**Background**
Water under the raised floor of a data hall can reach live equipment before anyone sees it. An existing controller, leader cable and end plug need a locating water leak sensing cable, in sections that plug end to end on the floor.

**Goals**
- Sense a wet patch 30 mm long and 1 mm deep, whichever way up the cable lies.
- Raise no alarm from a bare metal tray.
- Be ready again once wiped dry.
- Leave no more than 250 mm insensitive at a joint.
- Let one person swap a section by hand while the racks run.
- Show its identity near one end.

**Constraints**
- 20,000 sections a year, each 5 m ±3% to suit the controller's map, and at most 250 g.
- Packed in a carton 320 × 320 × 50 mm. The ends must pass a 30 mm hole.
- Floor clips take 6 mm round cable.
- The controller needs two loops, each with one sensing line of 13 ohm/m ±5% and one low-resistance return. Supply is at most 9 V and 1 mA.
- Ends mate with circular plastic connectors, shell size 11, arrangement 11-4. Four tin-plated 1.57 mm pins stand on a 5.6 mm circle; 1 and 3 sense, 2 and 4 return, wired straight through. The nose is 12.6 mm across and 12.3 mm long. Its keys stand at 0, 105, 140, 215 and 265 degrees. The thread is 17.4 mm over its crests, right-hand, two-start, 6.35 mm lead.
- A 150 N pull on an end, coupled or not, must not load the contacts.
- A coupled joint may lie in 10 mm of water.
- −20 to 75 °C. Cable and end fittings to UL 94 V-0.
- The maker builds connectors and cable assemblies. It has no extruder and no cable-winding line.

**Design reasoning**

**What the floor and the controller ask**

The hardest case is a shallow puddle. Both sensing wires must touch water 1 mm deep within 30 mm of cable, at any roll angle, yet neither may touch a metal tray. The other cases are a 150 N pull, a joint lying in water, and a resistance that the controller turns straight into distance.

**Getting two wires to the floor**

A flat tape with its wires on one face works only that way up, and does not suit round clips. An absorbent braid holds water after wiping. Four straight wires in a round core also fail: with the two sensing wires at the sides, their undersides are 2.5 mm above the floor.

So I wind the wires in a helix. Each sensing wire then reaches the underside once in every lay. A 30 mm lay would just meet the wet-patch target, but it leaves nothing in hand and gives too little resistance in stock 30 AWG wire. The wires lie at 2.2 mm radius, so a 30 mm lay needs 1.10 m of wire per metre. In 30 AWG copper-nickel at 9.6 ohm/m that gives 10.6 ohm/m. A 15 mm lay needs √(1 + (2π × 2.2/15)²) = 1.36 m, which gives 13.1 ohm/m. A 30 mm patch then covers two lays.

The sensing wires have black conductive carbon-filled PVDF jackets, which pass current to the water and cover the metal. They lie opposite each other, with the red and yellow 24 AWG copper returns between them.

**Keeping a steel tray off the wires**

The core is extruded 5.2 mm round. The four 1 mm wires are rolled into it while it is soft, and the displaced material rises into four ridges, sized to 6.0 mm. The wire tops lie at 2.7 mm radius and the ridges at 3.0 mm, so a flat tray stays 0.3 mm away. The grooves are left smooth and open for wiping.

The core is flame-retardant TPU. Its section is π/4 × (5.2² − 2²) = 18.1 mm², or about 108 g over 4.98 m. PVDF would weigh about 160 g and take the section past 250 g. The 2 mm cord on the axis is jacketed aramid; a stranded copper one would break the same limit.

**Carrying the pull past the contacts**

A screwed clamp would grip the ridges and leave the grooves beneath it as channels to the contacts. I use adhesive-lined heat-shrink boots instead. Their lining fills the grooves and bonds to the core, and they shrink into three grooves, 0.5 mm deep, round each housing.

At 150 N the shorter bond, 39 mm on the pin end, sees 150/(π × 5.25 × 39) = 0.23 MPa. Over the same length the core must grip its cord with 150/(π × 2 × 39) = 0.61 MPa. The housing grooves offer at least 65 mm² of bearing face, so 2.3 MPa. The wires run loose for 11 mm between core and housing, set in hot melt.

**A joint that can lie in water**

The mating nose stops on the floor of the pin housing. An O-ring of 9 × 1.5 mm lies round all four pins in a groove 1.2 mm deep, so the nose squeezes it by 20%. A seal round the side of the nose would have to work across the key slots, and one round the outside of the shroud across the thread.

Behind the contacts, hot melt fills each housing. The only side openings are the retainer's latch windows, and the boots cover them.

The coupling ring snaps over a bead on the socket housing and screws home in about one turn. Its lugs spring 0.2 mm over detents in the thread, which stop it working loose. Wings would give more torque but take up room in the 30 mm hole; ten ribs bring the ring to 24 mm.

Under a 150 N pull, the ring's lip bears on the bead over 0.5 mm × 19.7 mm of arc. A moulding flat on the bead can take 0.9 mm² of that, which leaves 8.9 mm², or 17 MPa.

**Contacts and what holds them**

Each pin is solid brass, cold-headed, with a round nose and a collar that stops it in the housing floor. Our dies cannot close a rolled pin's nose round. Each socket is one U-shaped channel of 0.3 mm phosphor bronze with two leaves. Both are tinned over nickel to match the mating contacts.

One retainer design serves both ends. It pushes four contacts home together, latches behind them and dams the hot melt. Only 4 × π/4 × (1.1² − 1²) = 0.66 mm² stays open round the wires.

**Processes at 20,000 a year**

- *Core:* we have no extruder or winding head, so a cable maker supplies it wound and formed. We feed, cut and coil it.
- *Housings:* 30% glass-filled V-0 nylon 6, for stiffness. The moulds part along the axis to release the thread or the ring's journal, with a core from each end. That asks for drafted bores and sloping thread flanks.
- *Ring and retainer:* unfilled V-0 nylon 6, because both must flex to snap. Both are straight-pull mouldings. Gaps in the ring's lip let the mould reach the lugs.
- *Socket contact:* a progressive die, so one strip thickness throughout.
- *Flag:* PET film cut on a steel-rule die, wrapped round the cable and stuck to itself.

Wire, O-rings, heat-shrink tube, hot melt and ties are bought.

**Order of assembly**

1. Cut the core and slide both boots on.
2. Free the wire tails and trim the core. Sleeve the black tails so that their conductive jackets cannot touch.
3. Thread the wires through the retainers, strip them, bring each conductor to the section of a solid wire of about 0.7 mm (copper folded double, alloy wound on a filler) and crimp the contacts.
4. Snap the ring onto the socket housing from the front.
5. Push each set of contacts home until the retainer latches. Fit the O-ring.
6. Test the wiring. With each end face down, pour the hot melt, then slide the boots up and shrink them from the housing outward.
7. Test loop resistance, wet a known point and dry it.
8. Wrap the flag, coil the cable and tie it twice.

**Check against the brief**

- *Wet patch:* met by geometry. There are two lays in 30 mm, and the wires pass 0.3 mm above the floor.
- *Metal tray:* missed on a mesh tray, whose rods can reach into the grooves. On a flat tray it is met if the ridges form fully. If the TPU spread evenly instead, the recess would be about half. Every reel needs gauging. Before release the wires must sit deeper between the ridges, yet low enough to meet water 1 mm deep, with a shorter lay to hold 13 ohm/m. Depth, lay and ridge shape have to be worked out together with the cable maker: the grooves must keep out the thinnest rod, yet let water in and a cloth dry them. The model doesn't have this: its wires lie at 2.2 mm radius with a 15 mm lay. The new core must then be tested on a mesh tray.
- *Reset after wiping:* to be tested.
- *Insensitive length:* met. A coupled joint measures 167 mm between the boots' tails; counting to the far edge of the flag makes 183 mm.
- *Swap by hand:* provided for, but the effort isn't shown. Two rings are undone and the ends pull apart along their axes. The torque that turns a ring past its detents and against the O-ring has to be measured.
- *Identity:* not met yet. A flag 14 mm wide next to the pin boot gives it a place, but is drawn blank. Its print, and a step to apply it, must be added before release.
- *Length:* met, 5.06 m from face to face.
- *Mass:* met. The rating is 214 g, from my sum of the pieces, and is to be confirmed by weighing.
- *Carton:* met. The coil is 205 mm across; with its ends it takes about 280 × 255 × 28 mm.
- *30 mm hole:* met, 24 mm over the ring. The flag stands out 51 mm and must be folded round the cable to pass.
- *Clips:* met, 6.0 mm.
- *Resistance:* nominally 13.1 ohm/m, within 12.35 to 13.65, but not shown with the tolerances of wire and lay. These must be agreed with the cable maker, and each reel's lay and wire must hold them. The copper returns are low, at about 0.084 × 1.36 = 0.11 ohm/m.
- *Supply:* met. The controller limits the current, and the contacts are rated for 1 mA at 9 V.
- *Connector fit:* to be tested. I have nominal sizes without tolerances, so both ends must be tried on a stock leader cable and end plug before moulds are cut.
- *150 N pull:* to be tested, above all at 75 °C, where nylon, lining and hot melt are softer.
- *Joint in water:* to be tested. An uncoupled end is open and must be kept dry. Our socket end has no O-ring, so where it meets the pins of a stock leader cable or end plug, the seal must be in the stock part. Whether it has one is still to be asked of the buyer; if not, the socket end needs its own.
- *Temperature range:* to be tested, with the hot melt as the first doubt.
- *V-0:* to be tested as an assembly. The core and mouldings are V-0 grades, and the boots are cut from tube rated V-0. Tube sold only as flame-retardant would leave both end fittings without the rating that the brief asks for.

The socket leaves' force, estimated at 1.4 N each, also needs measuring.

design.py (build123d, millimetres) builds the pieces and their assembly, and ends with product, the parts list, where each made piece names the folder of its shop programs.

FILE: design.py
"""Locating water leak sensing cable: a section of 5 m with a pin end and a socket end, coiled as delivered."""
from bisect import bisect
from functools import cache
from itertools import accumulate
from math import cos, pi, radians, sin, sqrt, tan

from build123d import *


# Cable: the yellow core is extruded round, over its centre cord. Four wires are wound into it while it is soft, and raise four ridges between them.
# A roller on each wire sets its depth, and a sizing die the ridges' height, so that a flat metal tray or a clip touches only the ridges; the rods of a mesh tray can still reach the wires.
# Water in the grooves bridges the two black wires; red and yellow are their returns to the controller.
CABLE_D, LAY = 6, 15  # the left-hand lay makes 1.36 m of wire to a metre: 13 ohm/m in 30 AWG copper-nickel
RIDGE_D, WIRE_D, WIRE_R = 2.6, 1, 2.2  # the wires sink 0.9 into the core and lie 0.3 below the ridges; they displace 4.0 mm2, and the ridges take 3.6
CORE_D, CENTRE_D = 5.2, 2  # the core as extruded, and the jacketed aramid cord on its axis that takes the pull
CONDUCTOR_D, CRIMPED_D, STRIPPED_L = 0.7, 0.64, 2.5  # 24 AWG folded double; the sensing alloy is wound on a filler of that wire
WIRES = {0: "black", 90: "red", 180: "black", 270: "yellow"}  # by the angle of their pins
SENSING = [angle for angle, colour in WIRES.items() if colour == "black"]
RETURNS = [angle for angle in WIRES if angle not in SENSING]
SLEEVE_D, SLEEVE_L = 1.5, 10  # keeps the conductive jackets of the loose ends apart

# Mating faces: circular plastic connector (CPC), shell size 11, arrangement 11-4, with size 16 pins, as on leader cables and end plugs
CONTACT_R, PIN_D = 2.8, 1.57  # the first contact lies under the master key
NOSE_D, NOSE_L = 12.6, 12.3
KEYS = {0: 2.6, **dict.fromkeys((105, 140, 215, 265), 1.3)}  # angle: width; the five-key pattern of MIL-DTL-26482
KEY_H, KEY_SETBACK = 0.6, 1  # turned wrong, the keys land on the shroud's rim while the nose is 2 short of the pins
THREAD_D, ROOT_D, LEAD, STARTS = 17.4, 15.6, 6.35, 2  # right-hand, 1/4 in lead; the ring couples in 1.1 turns
GROOVE_W, FLANK = 1.1, 25  # width at the root, and slope of the flanks
DETENT_AT, DETENT_Z, DETENT_H, DETENT_D = 145, 4.7, 0.4, 2  # each lug springs 0.2 over one, which keeps the ring done up

# Clearances a side, draft in degrees, and the large and small rounds and chamfers
PLAY, FIT, SLACK, DRAFT, EDGE, ROUND = 0.2, 0.1, 0.05, 0.6, 0.4, 0.2

# Rear of both housings
BACK_D, CUP_D = 15, 11.3
GRIPS, GRIP_W, GRIP_DEPTH = 3, 1, 0.5  # grooves into which the boot shrinks, so that it carries the cable's pull

# Retainer: z = 0 on its face. It pushes the four contacts home, latches behind them and dams the sealant
RETAINER_D, RETAINER_T, RETAINER_L = CUP_D - 2 * FIT, 1.5, 7
ARM_W, ARM_T, BARB_H, BARB_L = 3, 0.8, 0.5, 1.6
RETAINER_GATE = RETAINER_D / 2 - 0.5  # a flat on the rim keeps the gate's stub off the cup's wall

# Pin housing: z = 0 on the front of its flange
SHROUD_L, NECK_L = 11, 2.2
FLANGE_D, FLANGE_FLATS, FLANGE_T = 22, 19.6, 2.4
FLOOR_Z, FLOOR_T = SHROUD_L - NOSE_L + PLAY, 3  # the mating nose stops on the floor
SEAL_D, SEAL_CORD, SEAL_DEPTH = 9, 1.5, 1.2  # O-ring round the pins, stretched on the floor's boss; the mating nose squeezes it by 20%
PIN_ROOT_D, RECESS_D, PIN_BACK = 16, 10, -19

# Pin contact: solid, since the die can't close a rolled pin's round nose
PIN_TIP, TIP_R = 8, 0.7
SHANK_D, COLLAR_D, COLLAR_T = 2, 2.8, 0.8  # the shank slips into the floor, up to the collar
BARREL_L, BARREL_BORE, BARREL_DEPTH, CRIMP_L = 4, 1.1, 3, 2
PIN_SEAT = FLOOR_Z - FLOOR_T
PIN_END = PIN_SEAT - COLLAR_T - BARREL_L
PIN_STRIPPED, PIN_CUP = PIN_END + BARREL_DEPTH - STRIPPED_L, PIN_END - FIT

# Socket housing: z = 0 on the face of its nose
HOLE_D, FUNNEL_D, FACE_T = 1.8, 2.8, 1.2
BEAD_D, BEAD_L, RAMP_L = 16.6, 2.5, 1.5  # the ring snaps over it
JOURNAL_D, JOURNAL_L = 15.2, 2.4
SHOULDER_D, SHOULDER_L, SOCKET_BACK = 17.4, 1.6, -26
SOCKET_GATE = SHOULDER_D / 2 - 0.7  # a flat along bead and shoulder keeps the gate's stub off the boot
JOURNAL_Z = -NOSE_L - BEAD_L
SHOULDER_Z = JOURNAL_Z - JOURNAL_L
SHOULDER_BACK = SHOULDER_Z - SHOULDER_L

# Socket contact: one channel from its leaves to its tail, with y = 0 at its tip and z = 0 under its base
STRIP_T, BEND_R = 0.3, 0.6
BOX_W, BOX_H, BOX_FRONT, BOX_BACK, AXIS_H = 2.6, 3, -6, -9.6, 1.7
LEAF_W, LEAF_L, LEAF_ROOT, LEAF_GAP, FLARE_L, FLARE = 2, 4.8, 0.3, 1.1, 0.55, 25  # a pin spreads each leaf and its wall by 0.23, with 1.4 N
TONGUE_W, WING_GAP, WING_L, RUN_OUT = 0.8, 0.8, 1.7, 2
TROUGH_H = BEND_R + STRIP_T
WINGS = {BOX_BACK - WING_GAP: (1.25, CRIMPED_D), BOX_BACK - 2 * WING_GAP - WING_L: (1.5, WIRE_D)}  # front edge: height when open, bore when closed
SOCKET_END, SOCKET_STRIPPED = min(WINGS) - WING_L - RUN_OUT, min(WINGS) + FIT
SOCKET_CUP = SOCKET_END - FACE_T - FIT
TROUGH_GIRTH = BOX_W - 2 * TROUGH_H + pi * (BEND_R + STRIP_T / 2)
CRIMP_R = {d: sqrt(d ** 2 / 4 + STRIP_T * (TROUGH_GIRTH + 2 * (height - TROUGH_H)) / pi) for height, d in WINGS.values()}  # outside of the closed wings
CRIMP_AXIS = CRIMP_R[CRIMPED_D] + SLACK / 2

# Coupling ring: z = 0 on its rear face
RING_D, RING_BORE, RING_L = 22.4, 18.6, 12.5
RIBS, RIB_W, RIB_H, RIB_L = 10, 1.8, 0.8, 11.7
LIP_T, LIP_GAP = 2.1, 110  # two gaps let the lip spring and the mould reach the lugs
LUG_ARC, LUG_CREST, SEAT_ANGLE = 70, 30, 28  # a ramp at each end of the crest; coupled, the rear ramp rests against the detent
RING_Z = JOURNAL_Z - LIP_T - PLAY / 2
LUG_Z = LIP_T - JOURNAL_Z + FLOOR_Z - DETENT_Z + LEAD * SEAT_ANGLE / 360 - PLAY

# Boots: lengths of 4:1 adhesive-lined heat-shrink tube, drawn as shrunk on housing and cable
PIN_BOOT = [(9.5, -FLANGE_T - PLAY), (9.4, -9), (9.1, -13.5), (8.8, -16), (8.6, -19.5), (7.2, -22), (5.7, -24.3), (5.45, -27)]  # radius, z
SOCKET_BOOT = [(10.2, SHOULDER_Z - PLAY), (9.9, -19.5), (8.9, -22), (8.55, -23.5), (8.55, -26), (7.3, -28.6), (5.9, -30.8), (5.6, -34)]
TAIL_D, PIN_TAIL, SOCKET_TAIL = 10, -72, -94
THROAT_D, THROAT_L, LOOSE_L, LAP_L = 7.4, 4.5, 11, 4  # the core ends LOOSE_L behind each housing, and the sealant laps it by LAP_L
BOND_D = CORE_D + SLACK  # lining and sealant fill the grooves, down to the core
OOZE_D, OOZE_L = 8.4, 1  # lining that the shrinking boot presses out at its tail

# Coil: its half turns lie round a bundle, and each moves on by one place, so that the bundle is tightest at the ties
COIL_R, HALF_TURNS, RUN_ON = 89, 18, 12  # the first and the last leave the coil RUN_ON degrees outside their ties
BUNDLE_R, FIRST_PLACE, PLACE_STEP = 10.5, -35, 40
TIE_AT, TIE_W, TIE_T = 57, 2.5, 1
TIE_HEAD, TIE_HEAD_AT = (3.5, 4.5, 4.5), -25
TIE_R = BUNDLE_R * cos(radians(PLACE_STEP / 2)) + CABLE_D / 2
COIL_MIDDLE = Vector(-1, -1, TIE_R + TIE_T)
FLAG_W, FLAG_L, FLAG_SETBACK, FLAG_DROOP = 14, 51, 10, 9
FLAG_T, FLAG_WRAP, FLAG_FLAT, FLAG_R = 0.1, 295, 0.3, 0.94  # it goes round the cable and its halves stick to each other
SOCKET_ROLL, RING_ROLL = 35, 73


def polar(radius, angle, z=0):
    return Vector(radius * cos(radians(angle)), radius * sin(radians(angle)), z)


def slope(angle):
    return tan(radians(angle))


def lying(point, heading, rise=0):
    """A place whose z axis lies along the heading, with y upward."""
    return Plane(point, polar(1, heading + 90), polar(1, heading, slope(rise))).location


def at(place, *point):
    return (place * Pos(*point)).position


PIN_PLACE = lying((77.5, -137.5, FLANGE_FLATS / 2), -24.5)
SOCKET_PLACE = lying((172, -45, 13.1), -49.5, 4.9) * Rot(0, 0, SOCKET_ROLL)
CONTACTS = {a: polar(CONTACT_R, a) for a in WIRES}
# Wired straight through: each socket lies where its wire's pin would enter; they stand in two pairs, with their open sides inward
SOCKETS = {a: Pos(-p.X, p.Y, -FACE_T - SLACK) * Rot(0, 0, 45 + 180 * (a >= 180)) * Rot(90, 0, 0) * Pos(0, 0, -AXIS_H) for a, p in CONTACTS.items()}
# The stripped ends of the wires in their crimps, and their loose ends, from the core to the retainer
STRIPPED = {a: (PIN_PLACE * Pos(polar(CONTACT_R, a, PIN_STRIPPED)), SOCKET_PLACE * Pos(at(SOCKETS[a], 0, SOCKET_STRIPPED, CRIMP_AXIS))) for a in WIRES}
PIN_WIRES = {a: (polar(WIRE_R, a, PIN_BACK - LOOSE_L), polar(CONTACT_R, a, PIN_CUP - RETAINER_T)) for a in WIRES}
SOCKET_WIRES = {a: (polar(WIRE_R, 180 - a, SOCKET_BACK - LOOSE_L), polar(CONTACT_R, 180 - a, SOCKET_CUP - RETAINER_T)) for a in WIRES}


def turned(outline, mode=Mode.ADD):
    """Revolves an outline of (radius, z) about the axis; a third number rounds that corner."""
    with BuildSketch(Plane.XZ, mode=Mode.PRIVATE) as half:
        Polygon(*(corner[:2] for corner in outline), align=None)
        for r, z, rounding in (corner for corner in outline if len(corner) == 3):
            fillet(half.vertices().sort_by_distance((r, z))[0], rounding)
    return revolve(half.sketch.faces(), Axis.Z, mode=mode)


def thread(z, arc, play=0):
    """The groove of one start, less the play, rising from height z on the x axis."""
    inner, outer = ROOT_D / 2 + play, RING_BORE / 2 + FIT
    low, high = (GROOVE_W / 2 - play + (r - ROOT_D / 2) * slope(FLANK) for r in (inner, outer))
    section = Wire.make_polygon([(inner, 0, z - low), (outer, 0, z - high), (outer, 0, z + high), (inner, 0, z + low)])
    return Solid.sweep(section, Edge.make_helix(LEAD, LEAD * arc / 360, inner, (0, 0, z)), is_frenet=True)


def barrel(back):
    """Outline of a housing's rear, with the grooves for its boot."""
    crest, root = BACK_D / 2, BACK_D / 2 - GRIP_DEPTH
    fronts = [back + 2 * GRIP_W * i for i in range(GRIPS, 0, -1)]
    return [corner for z in fronts for corner in ((crest, z), (root, z), (root, z - GRIP_W), (crest, z - GRIP_W))] + [(crest, back)]


def cup(floor, back):
    """Outline of the hollow in a housing's rear, down to the retainer's seat."""
    return [(CUP_D / 2 + (floor - back) * slope(DRAFT), back), (CUP_D / 2, floor)]


def cut_latch_windows(floor):
    """The retainer's barbs spring out into these, under the boot."""
    with Locations((0, 0, floor - RETAINER_L - FIT)):
        Box(ARM_W, 2 * BACK_D, BARB_L, align=(Align.CENTER, Align.CENTER, Align.MIN), mode=Mode.SUBTRACT)


def make_retainer():
    r = RETAINER_D / 2
    with BuildPart() as retainer:
        turned([(r - ARM_T - ROUND, -RETAINER_T), (r, -RETAINER_T), (r + FIT, BARB_L - RETAINER_L), (r + BARB_H, ROUND - RETAINER_L), (r + BARB_H, -RETAINER_L),
                (r + FIT - ARM_T, -RETAINER_L)])
        with BuildSketch(Plane.XY.offset(-RETAINER_T)):
            Rectangle(ARM_W, 2 * RETAINER_D)
        extrude(amount=-RETAINER_L, taper=2, mode=Mode.INTERSECT)
        turned([(0, 0), (r - ROUND, 0), (r, -ROUND), (r, -RETAINER_T), (0, -RETAINER_T)])
        with Locations(*CONTACTS.values()):
            Hole(WIRE_D / 2 + SLACK)
        split(bisect_by=Plane.YZ.offset(RETAINER_GATE), keep=Keep.BOTTOM)
    return retainer.part


def make_pin_housing():
    mouth, neck, groove = NOSE_D / 2 + PLAY, ROOT_D / 2 - SLACK, FLOOR_Z - SEAL_DEPTH
    lean = (FLANGE_D - ROOT_D) / 2 * slope(2)
    with BuildPart() as band:
        turned([(0, NECK_L), (neck, NECK_L), (THREAD_D / 2, NECK_L + EDGE), (THREAD_D / 2, SHROUD_L - 2 * EDGE), (ROOT_D / 2 + PLAY, SHROUD_L), (0, SHROUD_L)])
        for turn in (-1, 0, 1):
            with PolarLocations(0, STARTS):
                add(thread(DETENT_Z + LEAD * (turn - DETENT_AT / 360), 360), mode=Mode.SUBTRACT)
    with BuildPart() as housing:
        turned([(0, NECK_L), (neck, NECK_L), (neck, 0, EDGE), (FLANGE_D / 2, -lean, ROUND), (FLANGE_D / 2, lean - FLANGE_T, ROUND), (PIN_ROOT_D / 2, -FLANGE_T, ROUND),
                *barrel(PIN_BACK), *cup(PIN_CUP, PIN_BACK), (RECESS_D / 2, PIN_CUP), (RECESS_D / 2 - FIT, PIN_SEAT, EDGE), (0, PIN_SEAT)])
        Box(2 * FLANGE_D, FLANGE_FLATS, -4 * PIN_BACK, mode=Mode.INTERSECT)
        add(band.part)
        with Locations((0, 0, DETENT_Z)), PolarLocations(ROOT_D / 2 + DETENT_H - DETENT_D / 2, STARTS, DETENT_AT):
            Cylinder(DETENT_D / 2, LEAD / STARTS)
        turned([(0, FLOOR_Z), (SEAL_D / 2 + FIT, FLOOR_Z, ROUND), (SEAL_D / 2 + FIT, groove, ROUND), (mouth - (SHROUD_L - groove) * slope(DRAFT), groove, ROUND),
                (mouth, SHROUD_L), (0, SHROUD_L)], Mode.SUBTRACT)
        for angle, width in KEYS.items():
            with BuildSketch(Plane.XY.offset(SHROUD_L)):
                with PolarLocations(mouth, 1, -angle):
                    Rectangle(2 * (KEY_H - FIT), width + 2 * PLAY)
            extrude(amount=FLOOR_Z - SHROUD_L, taper=DRAFT, mode=Mode.SUBTRACT)
        with Locations(*CONTACTS.values()):
            Hole(SHANK_D / 2 + SLACK)
        cut_latch_windows(PIN_CUP)
    return housing.part


def make_seal():
    with BuildPart() as seal:
        Torus((SEAL_D + SEAL_CORD) / 2, SEAL_CORD / 2)
    return seal.part


def socket_cavities():
    """Each has the contact's own outline, round on one side, and so takes it one way only."""
    with BuildPart(mode=Mode.PRIVATE) as cavity:
        with BuildSketch(Plane.XZ.offset(-SLACK)) as section:
            with Locations((0, BOX_H / 2)):
                Rectangle(BOX_W + 2 * FIT, BOX_H + 2 * FIT)
            fillet(section.vertices().group_by(Axis.Y)[0], TROUGH_H + 3 * FIT)
        extrude(amount=-SOCKET_CUP, taper=-DRAFT)
    return [place * cavity.part for place in SOCKETS.values()]


def make_socket_housing():
    face = NOSE_D / 2 - NOSE_L * slope(DRAFT)
    with BuildPart() as housing:
        turned([(0, 0), (face - EDGE, 0), (face, -EDGE), (NOSE_D / 2, -NOSE_L), (JOURNAL_D / 2, -NOSE_L), (BEAD_D / 2, -NOSE_L - RAMP_L), (BEAD_D / 2, JOURNAL_Z),
                (JOURNAL_D / 2, JOURNAL_Z, ROUND), (JOURNAL_D / 2, SHOULDER_Z, ROUND), (SHOULDER_D / 2, SHOULDER_Z), (SHOULDER_D / 2, SHOULDER_BACK),
                (BACK_D / 2, SHOULDER_BACK), *barrel(SOCKET_BACK), *cup(SOCKET_CUP, SOCKET_BACK), (0, SOCKET_CUP)])
        for angle, width in KEYS.items():
            with BuildSketch(Plane.XY.offset(-NOSE_L)):
                with PolarLocations(NOSE_D / 2, 1, 180 + angle):
                    Rectangle(2 * KEY_H, width)
            extrude(amount=NOSE_L - KEY_SETBACK, taper=DRAFT)
        add(socket_cavities(), mode=Mode.SUBTRACT)
        with Locations(*CONTACTS.values()):
            CounterSinkHole(HOLE_D / 2, FUNNEL_D / 2, 2 * FACE_T, 90)
        cut_latch_windows(SOCKET_CUP)
        split(bisect_by=Plane.YZ.offset(SOCKET_GATE), keep=Keep.BOTTOM)
    return housing.part


def lip_gap():
    """A gap in the ring's lip, carried on to the middle of its lug."""
    with BuildPart(mode=Mode.PRIVATE) as gap:
        with BuildSketch(Plane.XZ.rotated((0, 0, -LIP_GAP / 2))):
            Polygon((NOSE_D / 2, 0), (RING_BORE / 2 + LUG_Z * slope(DRAFT), 0), (RING_BORE / 2, LUG_Z), (NOSE_D / 2, LUG_Z), align=None)
        revolve(axis=Axis.Z, revolution_arc=LIP_GAP)
    return gap.part


def make_coupling_ring():
    lean, lip = RING_L * slope(DRAFT), JOURNAL_D / 2 + PLAY
    with BuildPart() as rib:
        for z, inset in ((0, 0), (RIB_L - ROUND, lean), (RIB_L, lean + ROUND)):
            with BuildSketch(Plane.XY.offset(z)):
                RectangleRounded(2 * (RIB_H - inset), RIB_W - 2 * inset, EDGE)
        loft(ruled=True)
    with BuildPart() as lug:
        add(thread(LUG_Z - LEAD * LUG_ARC / 720, LUG_ARC, PLAY), rotation=(0, 0, -LUG_ARC / 2))
        for angle, side in ((-LUG_CREST / 2, Align.MAX), (LUG_CREST / 2, Align.MIN)):
            with PolarLocations(ROOT_D / 2 + PLAY, 1, angle):
                Box(RING_D, RING_D, 2 * RING_L, align=(Align.MAX, side, Align.MIN), mode=Mode.SUBTRACT)
    with BuildPart() as ring:
        turned([(lip + EDGE, 0), (RING_D / 2, 0), (RING_D / 2 - lean, RING_L - EDGE), (RING_D / 2 - lean - EDGE, RING_L), (RING_BORE / 2, RING_L),
                (RING_BORE / 2 - lean, LIP_T, EDGE), (lip, LIP_T), (lip, LIP_T / 2)])
        with PolarLocations(RING_D / 2, RIBS):
            add(rib.part)
        with PolarLocations(0, STARTS):
            add(lip_gap(), mode=Mode.SUBTRACT)
        with PolarLocations(0, STARTS):
            add(lug.part)
        split(bisect_by=Plane.XY.offset(RING_L), keep=Keep.BOTTOM)
    return ring.part


def pin_outline(crimped):
    """Half section of the pin, with its barrel open or closed on the conductor."""
    r, bore, bottom, back = SHANK_D / 2, BARREL_BORE / 2, PIN_END + BARREL_DEPTH, PIN_SEAT - COLLAR_T
    inner = CRIMPED_D / 2 if crimped else bore
    outer, grip = sqrt(r ** 2 - bore ** 2 + inner ** 2), bottom - CRIMP_L
    return [(0, PIN_TIP), (PIN_D / 2, PIN_TIP), (PIN_D / 2, FLOOR_Z), (r, FLOOR_Z - EDGE), (r, PIN_SEAT), (COLLAR_D / 2, PIN_SEAT), (COLLAR_D / 2, back), (r, back),
            (r, bottom), (outer, bottom - ROUND), (outer, grip), (r, grip - ROUND), (r, PIN_END), (bore, PIN_END), (bore, grip - ROUND), (inner, grip), (inner, bottom), (0, bottom)]


def make_pin_contact(crimped=True):
    with BuildPart() as pin:
        turned(pin_outline(crimped))
        fillet(pin.edges().sort_by(Axis.Z)[-1], TIP_R)
    return pin.part


def add_channel(height, front, length):
    """A length of strip bent to a U, running back from front."""
    with BuildSketch(Plane.XZ.offset(-front), mode=Mode.PRIVATE) as section:
        with Locations((0, BOX_H)):
            RectangleRounded(BOX_W, 2 * BOX_H, BEND_R + STRIP_T)
            RectangleRounded(BOX_W - 2 * STRIP_T, 2 * (BOX_H - STRIP_T), BEND_R, mode=Mode.SUBTRACT)
        Rectangle(2 * BOX_W, 2 * height, mode=Mode.INTERSECT)
    extrude(section.sketch, length, dir=(0, -1, 0))


def make_socket_contact(crimped=True):
    root = Vector((BOX_W - STRIP_T) / 2, BOX_FRONT + LEAF_ROOT)
    throat = Vector((LEAF_GAP + STRIP_T) / 2, root.Y + LEAF_L)
    with BuildPart() as contact:
        Box(TONGUE_W, -BOX_FRONT, STRIP_T, align=(Align.CENTER, Align.MAX, Align.MIN))  # stops on the housing's front wall
        add_channel(BOX_H, BOX_FRONT, BOX_FRONT - BOX_BACK)
        with BuildSketch(Plane.XY.offset(BOX_H - LEAF_W)):
            with BuildLine():
                FilletPolyline(root - (0, 1), root, throat, throat + polar(FLARE_L, 90 - FLARE), radius=BEND_R + STRIP_T / 2)
            trace(line_width=STRIP_T)
            mirror(about=Plane.YZ)
        extrude(amount=LEAF_W)
        for front, (height, bore) in WINGS.items():
            add_channel(TROUGH_H, front + WING_GAP, WING_GAP)
            if crimped:  # the channel runs straight up to each closed crimp
                with BuildSketch(Plane.XZ.offset(-front)):
                    with Locations((0, CRIMP_R[bore] + SLACK / 2)):
                        Circle(CRIMP_R[bore])
                        Circle(bore / 2, mode=Mode.SUBTRACT)
                        Rectangle(SLACK, CRIMP_R[bore], align=(Align.CENTER, Align.MIN), mode=Mode.SUBTRACT)
                extrude(amount=WING_L)
            else:
                add_channel(height, front, WING_L)
        add_channel(TROUGH_H, SOCKET_END + RUN_OUT, RUN_OUT)  # the retainer bears on this tail
    return contact.part


def throat(back):
    """Outline of the sealant behind a housing, as far as its lap on the core."""
    end = back - LOOSE_L - LAP_L
    return [(BACK_D / 2 - GRIP_DEPTH, back), (THROAT_D / 2, back - THROAT_L), (THROAT_D / 2, end), (BOND_D / 2, end)]

def shrunk_boot(outside, seat, back, tail):
    """Its molten lining fills the grooves of housing and core, and bonds to both."""
    taper = (-slope(1.5), -1)
    with BuildPart() as boot:
        with BuildSketch(Plane.XZ):
            with BuildLine():
                Spline(*outside, tangents=(taper, taper))
                Polyline(outside[0], *seat, *barrel(back), *throat(back), (BOND_D / 2, tail - OOZE_L), (CABLE_D / 2, tail - OOZE_L), (OOZE_D / 2, tail),
                         (TAIL_D / 2, tail), outside[-1])
            make_face()
        revolve(axis=Axis.Z)
    return boot.part

def make_pin_boot():
    return shrunk_boot(PIN_BOOT, [(PIN_ROOT_D / 2, PIN_BOOT[0][1])], PIN_BACK, PIN_TAIL)


def make_socket_boot():
    return shrunk_boot(SOCKET_BOOT, [(SHOULDER_D / 2, SOCKET_BOOT[0][1]), (SHOULDER_D / 2, SHOULDER_BACK), (BACK_D / 2, SHOULDER_BACK)], SOCKET_BACK, SOCKET_TAIL)


def make_conductor():
    with BuildPart() as conductor:
        Cylinder(CONDUCTOR_D / 2, STRIPPED_L, align=(Align.CENTER, Align.CENTER, Align.MIN))
    return conductor.part


def make_tail_sleeve():
    with BuildPart() as sleeve:
        Cylinder(SLEEVE_D / 2, SLEEVE_L)
        Hole(WIRE_D / 2)
    return sleeve.part


def midway(a, b):
    return Plane((a + b) / 2, z_dir=b - a).location


def sealant(floor, back, wires):
    """Hot melt is run into the open cup behind the retainer, and built up round the wires and over the core's end."""
    with BuildPart() as fill:
        turned([(0, floor - RETAINER_T), *cup(floor - RETAINER_T, back)[::-1], *throat(back), (BOND_D / 2, back - LOOSE_L), (0, back - LOOSE_L)])
        add(Pos(0, 0, floor) * make_retainer(), mode=Mode.SUBTRACT)
        for angle, (a, b) in wires.items():
            with Locations(midway(a, b)):
                Cylinder(WIRE_D / 2, (b - a).length + WIRE_D, mode=Mode.SUBTRACT)
                if angle in SENSING:
                    Cylinder(SLEEVE_D / 2, SLEEVE_L, mode=Mode.SUBTRACT)
    return fill.part


def make_pin_sealant():
    return sealant(PIN_CUP, PIN_BACK, PIN_WIRES)


def make_socket_sealant():
    return sealant(SOCKET_CUP, SOCKET_BACK, SOCKET_WIRES)


def make_tie():
    with BuildPart() as tie:
        Cylinder(TIE_R + TIE_T, TIE_W)
        with PolarLocations(TIE_R + TIE_HEAD[0] / 2, 1, TIE_HEAD_AT):
            Box(*TIE_HEAD)
        Hole(TIE_R)
    return tie.part


def make_flag():
    r = (CABLE_D + FLAG_T) / 2
    with BuildPart() as flag:
        with BuildSketch():
            with BuildLine():
                Line((FLAG_L, r), (0, r))
                wrap = CenterArc((0, 0), r, 90, FLAG_WRAP)
                flat = PolarLine(wrap @ 1, FLAG_FLAT, direction=wrap % 1)
                neck = JernArc(flat @ 1, wrap % 1, FLAG_R, 180 - FLAG_WRAP)
                PolarLine(neck @ 1, FLAG_L - (neck @ 1).X, 0)
            trace(line_width=FLAG_T)
        extrude(amount=FLAG_W / 2, both=True)
    return flag.part


def in_coil(k):
    """Middle of the cable where half turn k begins, midway between the ties."""
    place = polar(BUNDLE_R, FIRST_PLACE - k * PLACE_STEP)
    return COIL_MIDDLE + polar(COIL_R + place.X, TIE_AT - 90 + 180 * k, place.Y)


def blend(before, after):
    """Two arcs that make an easy bend from the end of one edge to the start of the next."""
    a, u, b, v = before @ 1, before % 1, after @ 0, after % 0
    along, gap = (b - a).dot(u + v), 4 - (u + v).length ** 2
    leg = (sqrt(along ** 2 + gap * (b - a).length ** 2) - along) / gap
    first = Edge.make_tangent_arc(a, u, (a + b + (u - v) * leg) / 2)
    return first, Edge.make_tangent_arc(first @ 1, first % 1, b)


@cache
def centre_line():
    """Straights and arcs from the socket end to the pin end, and how far along each one starts."""
    first = Edge.make_line(*(at(SOCKET_PLACE, 0, 0, z) for z in (SOCKET_BACK - LOOSE_L, SOCKET_TAIL - OOZE_L)))
    last = Edge.make_line(*(at(PIN_PLACE, 0, 0, z) for z in (PIN_TAIL - FLAG_SETBACK - FLAG_W / 2, PIN_BACK - LOOSE_L)))
    coil = [Edge.make_tangent_arc(in_coil(k), polar(1, TIE_AT + 180 * k), in_coil(k + 1)) for k in range(HALF_TURNS)]
    coil[0], coil[-1] = coil[0].trim(0.5 - RUN_ON / 180, 1), coil[-1].trim(0, 0.5 + RUN_ON / 180)
    edges = [first, *blend(first, coil[0]), *coil, *blend(coil[-1], last), last]
    return edges, [0, *accumulate(edge.length for edge in edges)]


def make_core():
    edges, _ = centre_line()
    with BuildPart() as core:
        with BuildSketch(Plane(edges[0] @ 0, z_dir=edges[0] % 0)):
            Circle(CORE_D / 2)
            Circle(CENTRE_D / 2, mode=Mode.SUBTRACT)
        sweep(path=Wire(edges))
    return core.part


def on_cable(share, radius=0, angle=0):
    """A point of the cable's section, at that share of its length."""
    edges, run = centre_line()
    k = min(bisect(run, share * run[-1]), len(edges)) - 1
    t = (share * run[-1] - run[k]) / (run[k + 1] - run[k])
    way = edges[k] % t
    return Plane(edges[k] @ t, (-way.Y, way.X, 0), way).from_local_coords(polar(radius, angle))


def helix(radius, angle):
    """A ridge or groove; the twist is rounded so that each groove ends behind its contact."""
    start, twist = angle - SOCKET_ROLL, 360 * round(centre_line()[1][-1] / LAY) - SOCKET_ROLL
    return [on_cable(t / twist, radius, start - t) for t in (0, *range((start - 30) % 60 + 30, twist - 30, 60), twist)]


def loose_end(place, core, retainer, *contact):
    """A wire from the core's end through the retainer into its contact."""
    points = [core + (retainer - core) * i / 4 for i in range(1, 5)] + [retainer + (0, 0, RETAINER_T), *contact]
    return [at(place, point) for point in points]


def wire(angle):
    """From its socket along its groove to its pin."""
    socket = loose_end(SOCKET_PLACE, *SOCKET_WIRES[angle], *(at(SOCKETS[angle], 0, y, CRIMP_AXIS) for y in (SOCKET_END + RUN_OUT, SOCKET_STRIPPED)))
    pin = loose_end(PIN_PLACE, *PIN_WIRES[angle], polar(CONTACT_R, angle, PIN_STRIPPED))
    return socket[::-1] + helix(WIRE_R, angle) + pin


def cable(d, colour, points):
    return {"d": d, "finish": f"{colour} plastic", "through": [["frame", [round(v, 2) for v in p]] for p in points]}


if __name__ == "__main__":
    pin, socket, retainer, conductor, sleeve, tie = make_pin_contact(), make_socket_contact(), make_retainer(), make_conductor(), make_tail_sleeve(), make_tie()
    assembly = Compound(children=[
        make_core(),  # Core-1
        *[place * conductor for a in SENSING for place in STRIPPED[a]],  # Sensing conductor
        *[place * conductor for a in RETURNS for place in STRIPPED[a]],  # Conductor
        PIN_PLACE * make_pin_housing(),  # Pin housing-1
        *[PIN_PLACE * Pos(p) * pin for p in CONTACTS.values()],  # Pin contact
        PIN_PLACE * Pos(0, 0, PIN_CUP) * retainer,  # Retainer-1
        PIN_PLACE * Pos(0, 0, FLOOR_Z - SEAL_DEPTH + SEAL_CORD / 2) * make_seal(),  # O-ring-1
        *[PIN_PLACE * midway(*PIN_WIRES[a]) * sleeve for a in SENSING],  # Tail sleeve
        PIN_PLACE * make_pin_sealant(),  # Pin sealant-1
        PIN_PLACE * make_pin_boot(),  # Pin boot-1
        SOCKET_PLACE * make_socket_housing(),  # Socket housing-1
        SOCKET_PLACE * Pos(0, 0, RING_Z) * Rot(0, 0, RING_ROLL) * make_coupling_ring(),  # Coupling ring-1
        *[SOCKET_PLACE * place * socket for place in SOCKETS.values()],  # Socket contact
        SOCKET_PLACE * Pos(0, 0, SOCKET_CUP) * retainer,  # Retainer-2
        *[SOCKET_PLACE * midway(*SOCKET_WIRES[a]) * sleeve for a in SENSING],  # Tail sleeve
        SOCKET_PLACE * make_socket_sealant(),  # Socket sealant-1
        SOCKET_PLACE * make_socket_boot(),  # Socket boot-1
        PIN_PLACE * Pos(0, 0, PIN_TAIL - FLAG_SETBACK) * Rot(0, 180, 0) * Rot(0, 0, -FLAG_DROOP) * make_flag(),  # Flag-1
        *[lying(COIL_MIDDLE + polar(COIL_R, TIE_AT + a), TIE_AT - 90) * tie for a in (0, 180)],  # Tie
    ])
    pins, sockets = ([f"{end} contact-{i + 1}" for i in range(len(WIRES))] for end in ("Pin", "Socket"))
    conductors = [f"{kind}-{i + 1}" for kind in ("Sensing conductor", "Conductor") for i in range(len(WIRES))]
    crimps = [f"{end} contact-{list(WIRES).index(a) + 1}" for a in SENSING + RETURNS for end in ("Pin", "Socket")]
    up = Plane(SOCKET_PLACE * SOCKETS[0]).z_dir
    pin_axis, socket_axis = (Plane(place).z_dir for place in (PIN_PLACE, SOCKET_PLACE))
    product = {
        "name": "Locating water leak sensing cable, 5 m",
        "yearly": 20000,
        "pieces": {
            "Core": {"folder": "core", "material": "TPU", "finish": "#ffd91e plastic"},  # flame-retardant cable grade, V-0
            "Pin housing": {"folder": "pin_housing", "material": "PA6-GF30 V0", "finish": "#26262a plastic"},
            "Socket housing": {"folder": "socket_housing", "material": "PA6-GF30 V0", "finish": "#26262a plastic"},
            "Coupling ring": {"folder": "coupling_ring", "material": "PA6 V0", "finish": "#26262a plastic"},
            "Pin contact": {"folder": "pin_contact", "material": "brass C260", "finish": "tin", "set": True},
            "Socket contact": {"folder": "socket_contact", "material": "phosphor bronze", "finish": "tin", "set": True, "flexible": True},
            "Retainer": {"folder": "retainer", "material": "PA6 V0", "finish": "#26262a plastic"},
            "Flag": {"folder": "flag", "material": "PET", "finish": "#fff23c plastic", "flexible": True},
            "Sensing conductor": {"bought": "end of a black sensing wire, 30 AWG copper-nickel in conductive carbon-filled PVDF", "material": "copper-nickel", "finish": "tin"},
            "Conductor": {"bought": "end of a red or yellow return wire, 24 AWG tinned copper in PVDF", "material": "copper", "finish": "tin"},
            "Tail sleeve": {"bought": "heat-shrink tube 1.6/0.8, 10 long", "material": "LDPE", "finish": "black plastic"},  # cross-linked polyolefin
            "O-ring": {"bought": "ORING 9x1.5", "material": "silicone", "finish": "black rubber"},  # 50 Shore A
            "Pin boot": {"bought": "adhesive-lined heat-shrink tube 18/4.5, UL 94 V-0, 70 long", "material": "polyolefin", "finish": "#2c2c30 plastic"},
            "Socket boot": {"bought": "adhesive-lined heat-shrink tube 18/4.5, UL 94 V-0, 77 long", "material": "polyolefin", "finish": "#2c2c30 plastic"},
            "Pin sealant": {"bought": "polyamide hot-melt adhesive, 1.5 ml", "material": "hot melt", "finish": "#e6dcb4 plastic"},
            "Socket sealant": {"bought": "polyamide hot-melt adhesive, 1.4 ml", "material": "hot melt", "finish": "#e6dcb4 plastic"},
            "Tie": {"bought": "nylon cable tie 2.5 x 120, tail cut off", "material": "PA6", "finish": "white plastic", "flexible": True},
        },
        "bodies": {"frame": ["Pin housing-1"], "ring": ["Coupling ring-1"]},
        "joins": [["Coupling ring-1", "Socket housing-1", "snap"],
                  *[[contact, end, "crimp"] for contact, end in zip(crimps, conductors)],
                  ["Retainer-1", "Pin housing-1", "snap"], ["Retainer-2", "Socket housing-1", "snap"], ["O-ring-1", "Pin housing-1", "press"],
                  *[[f"{end} {a}-1", f"{end} {b}-1", "glue"] for end in ("Pin", "Socket") for a, b in (("sealant", "housing"), ("sealant", "boot"), ("boot", "housing"))],
                  *[[copy, "Core-1", "glue"] for copy in ("Pin boot-1", "Socket boot-1", "Pin sealant-1", "Socket sealant-1")]],
        "joints": [{"name": "coupling", "type": "hinge", "on": "frame", "moves": "ring", "at": at(SOCKET_PLACE, 0, 0, RING_Z), "axis": socket_axis}],
        # What runs along the core: its centre cord, its four ridges, and the four wires between them
        "cables": [cable(CENTRE_D, "#ffd91e", [on_cable(i / 200) for i in range(201)]),
                   *[cable(RIDGE_D, "#ffd91e", helix((CABLE_D - RIDGE_D) / 2, angle + 45)) for angle in WIRES],
                   *[cable(WIRE_D, colour, wire(angle)) for angle, colour in WIRES.items()]],
        "order": [
            # The wound core, cut to length; its wires' ends are sleeved, threaded through the retainers, and stripped; both boots already wait on the cable
            {"put": ["Core-1"] + [f"Tail sleeve-{i + 1}" for i in range(2 * len(SENSING))] + ["Retainer-1", "Retainer-2"] + conductors},
            {"put": pins, "from": pin_axis, "travel": 5},
            {"put": ["Pin housing-1"], "from": pin_axis, "travel": 35},  # a slotted tube round the cable backs the retainer until it latches
            {"put": ["O-ring-1"], "from": pin_axis, "travel": 15},
            {"put": sockets[:2], "from": -up, "travel": 3},
            {"put": sockets[2:], "from": up, "travel": 3},
            {"group": "plug", "steps": [{"put": ["Socket housing-1"]}, {"put": ["Coupling ring-1"], "from": socket_axis, "travel": 20}]},
            {"put": ["@plug"], "from": socket_axis, "travel": 35},
            {"put": ["Pin sealant-1", "Socket sealant-1"], "in_place": "poured"},  # each end hangs face down
            {"put": ["Pin boot-1"], "from": -pin_axis, "travel": 75},  # each goes on with a bore of 18, and is shrunk from the housing outward
            {"put": ["Socket boot-1"], "from": -socket_axis, "travel": 85},
            {"put": ["Flag-1"], "in_place": "wound"},
            {"put": ["Tie-1", "Tie-2"], "in_place": "tied"},
        ],
        "show": [{"move": {"coupling": 390}, "seconds": 3}, {"move": {"coupling": 0}, "seconds": 3}],
        "spec": {"mates": [["Pin housing-1", "CPC 11-4 receptacle"], ["Socket housing-1", "CPC 11-4 plug"]],
                 "swap": {"pull": -socket_axis, "grip": "Coupling ring-1", "release": "coupling", "tools": False},
                 "volts": 9, "watts": 0.009, "amps": {"Pin contact-1": 0.001, "Socket contact-1": 0.001}, "grams": 214},
    }
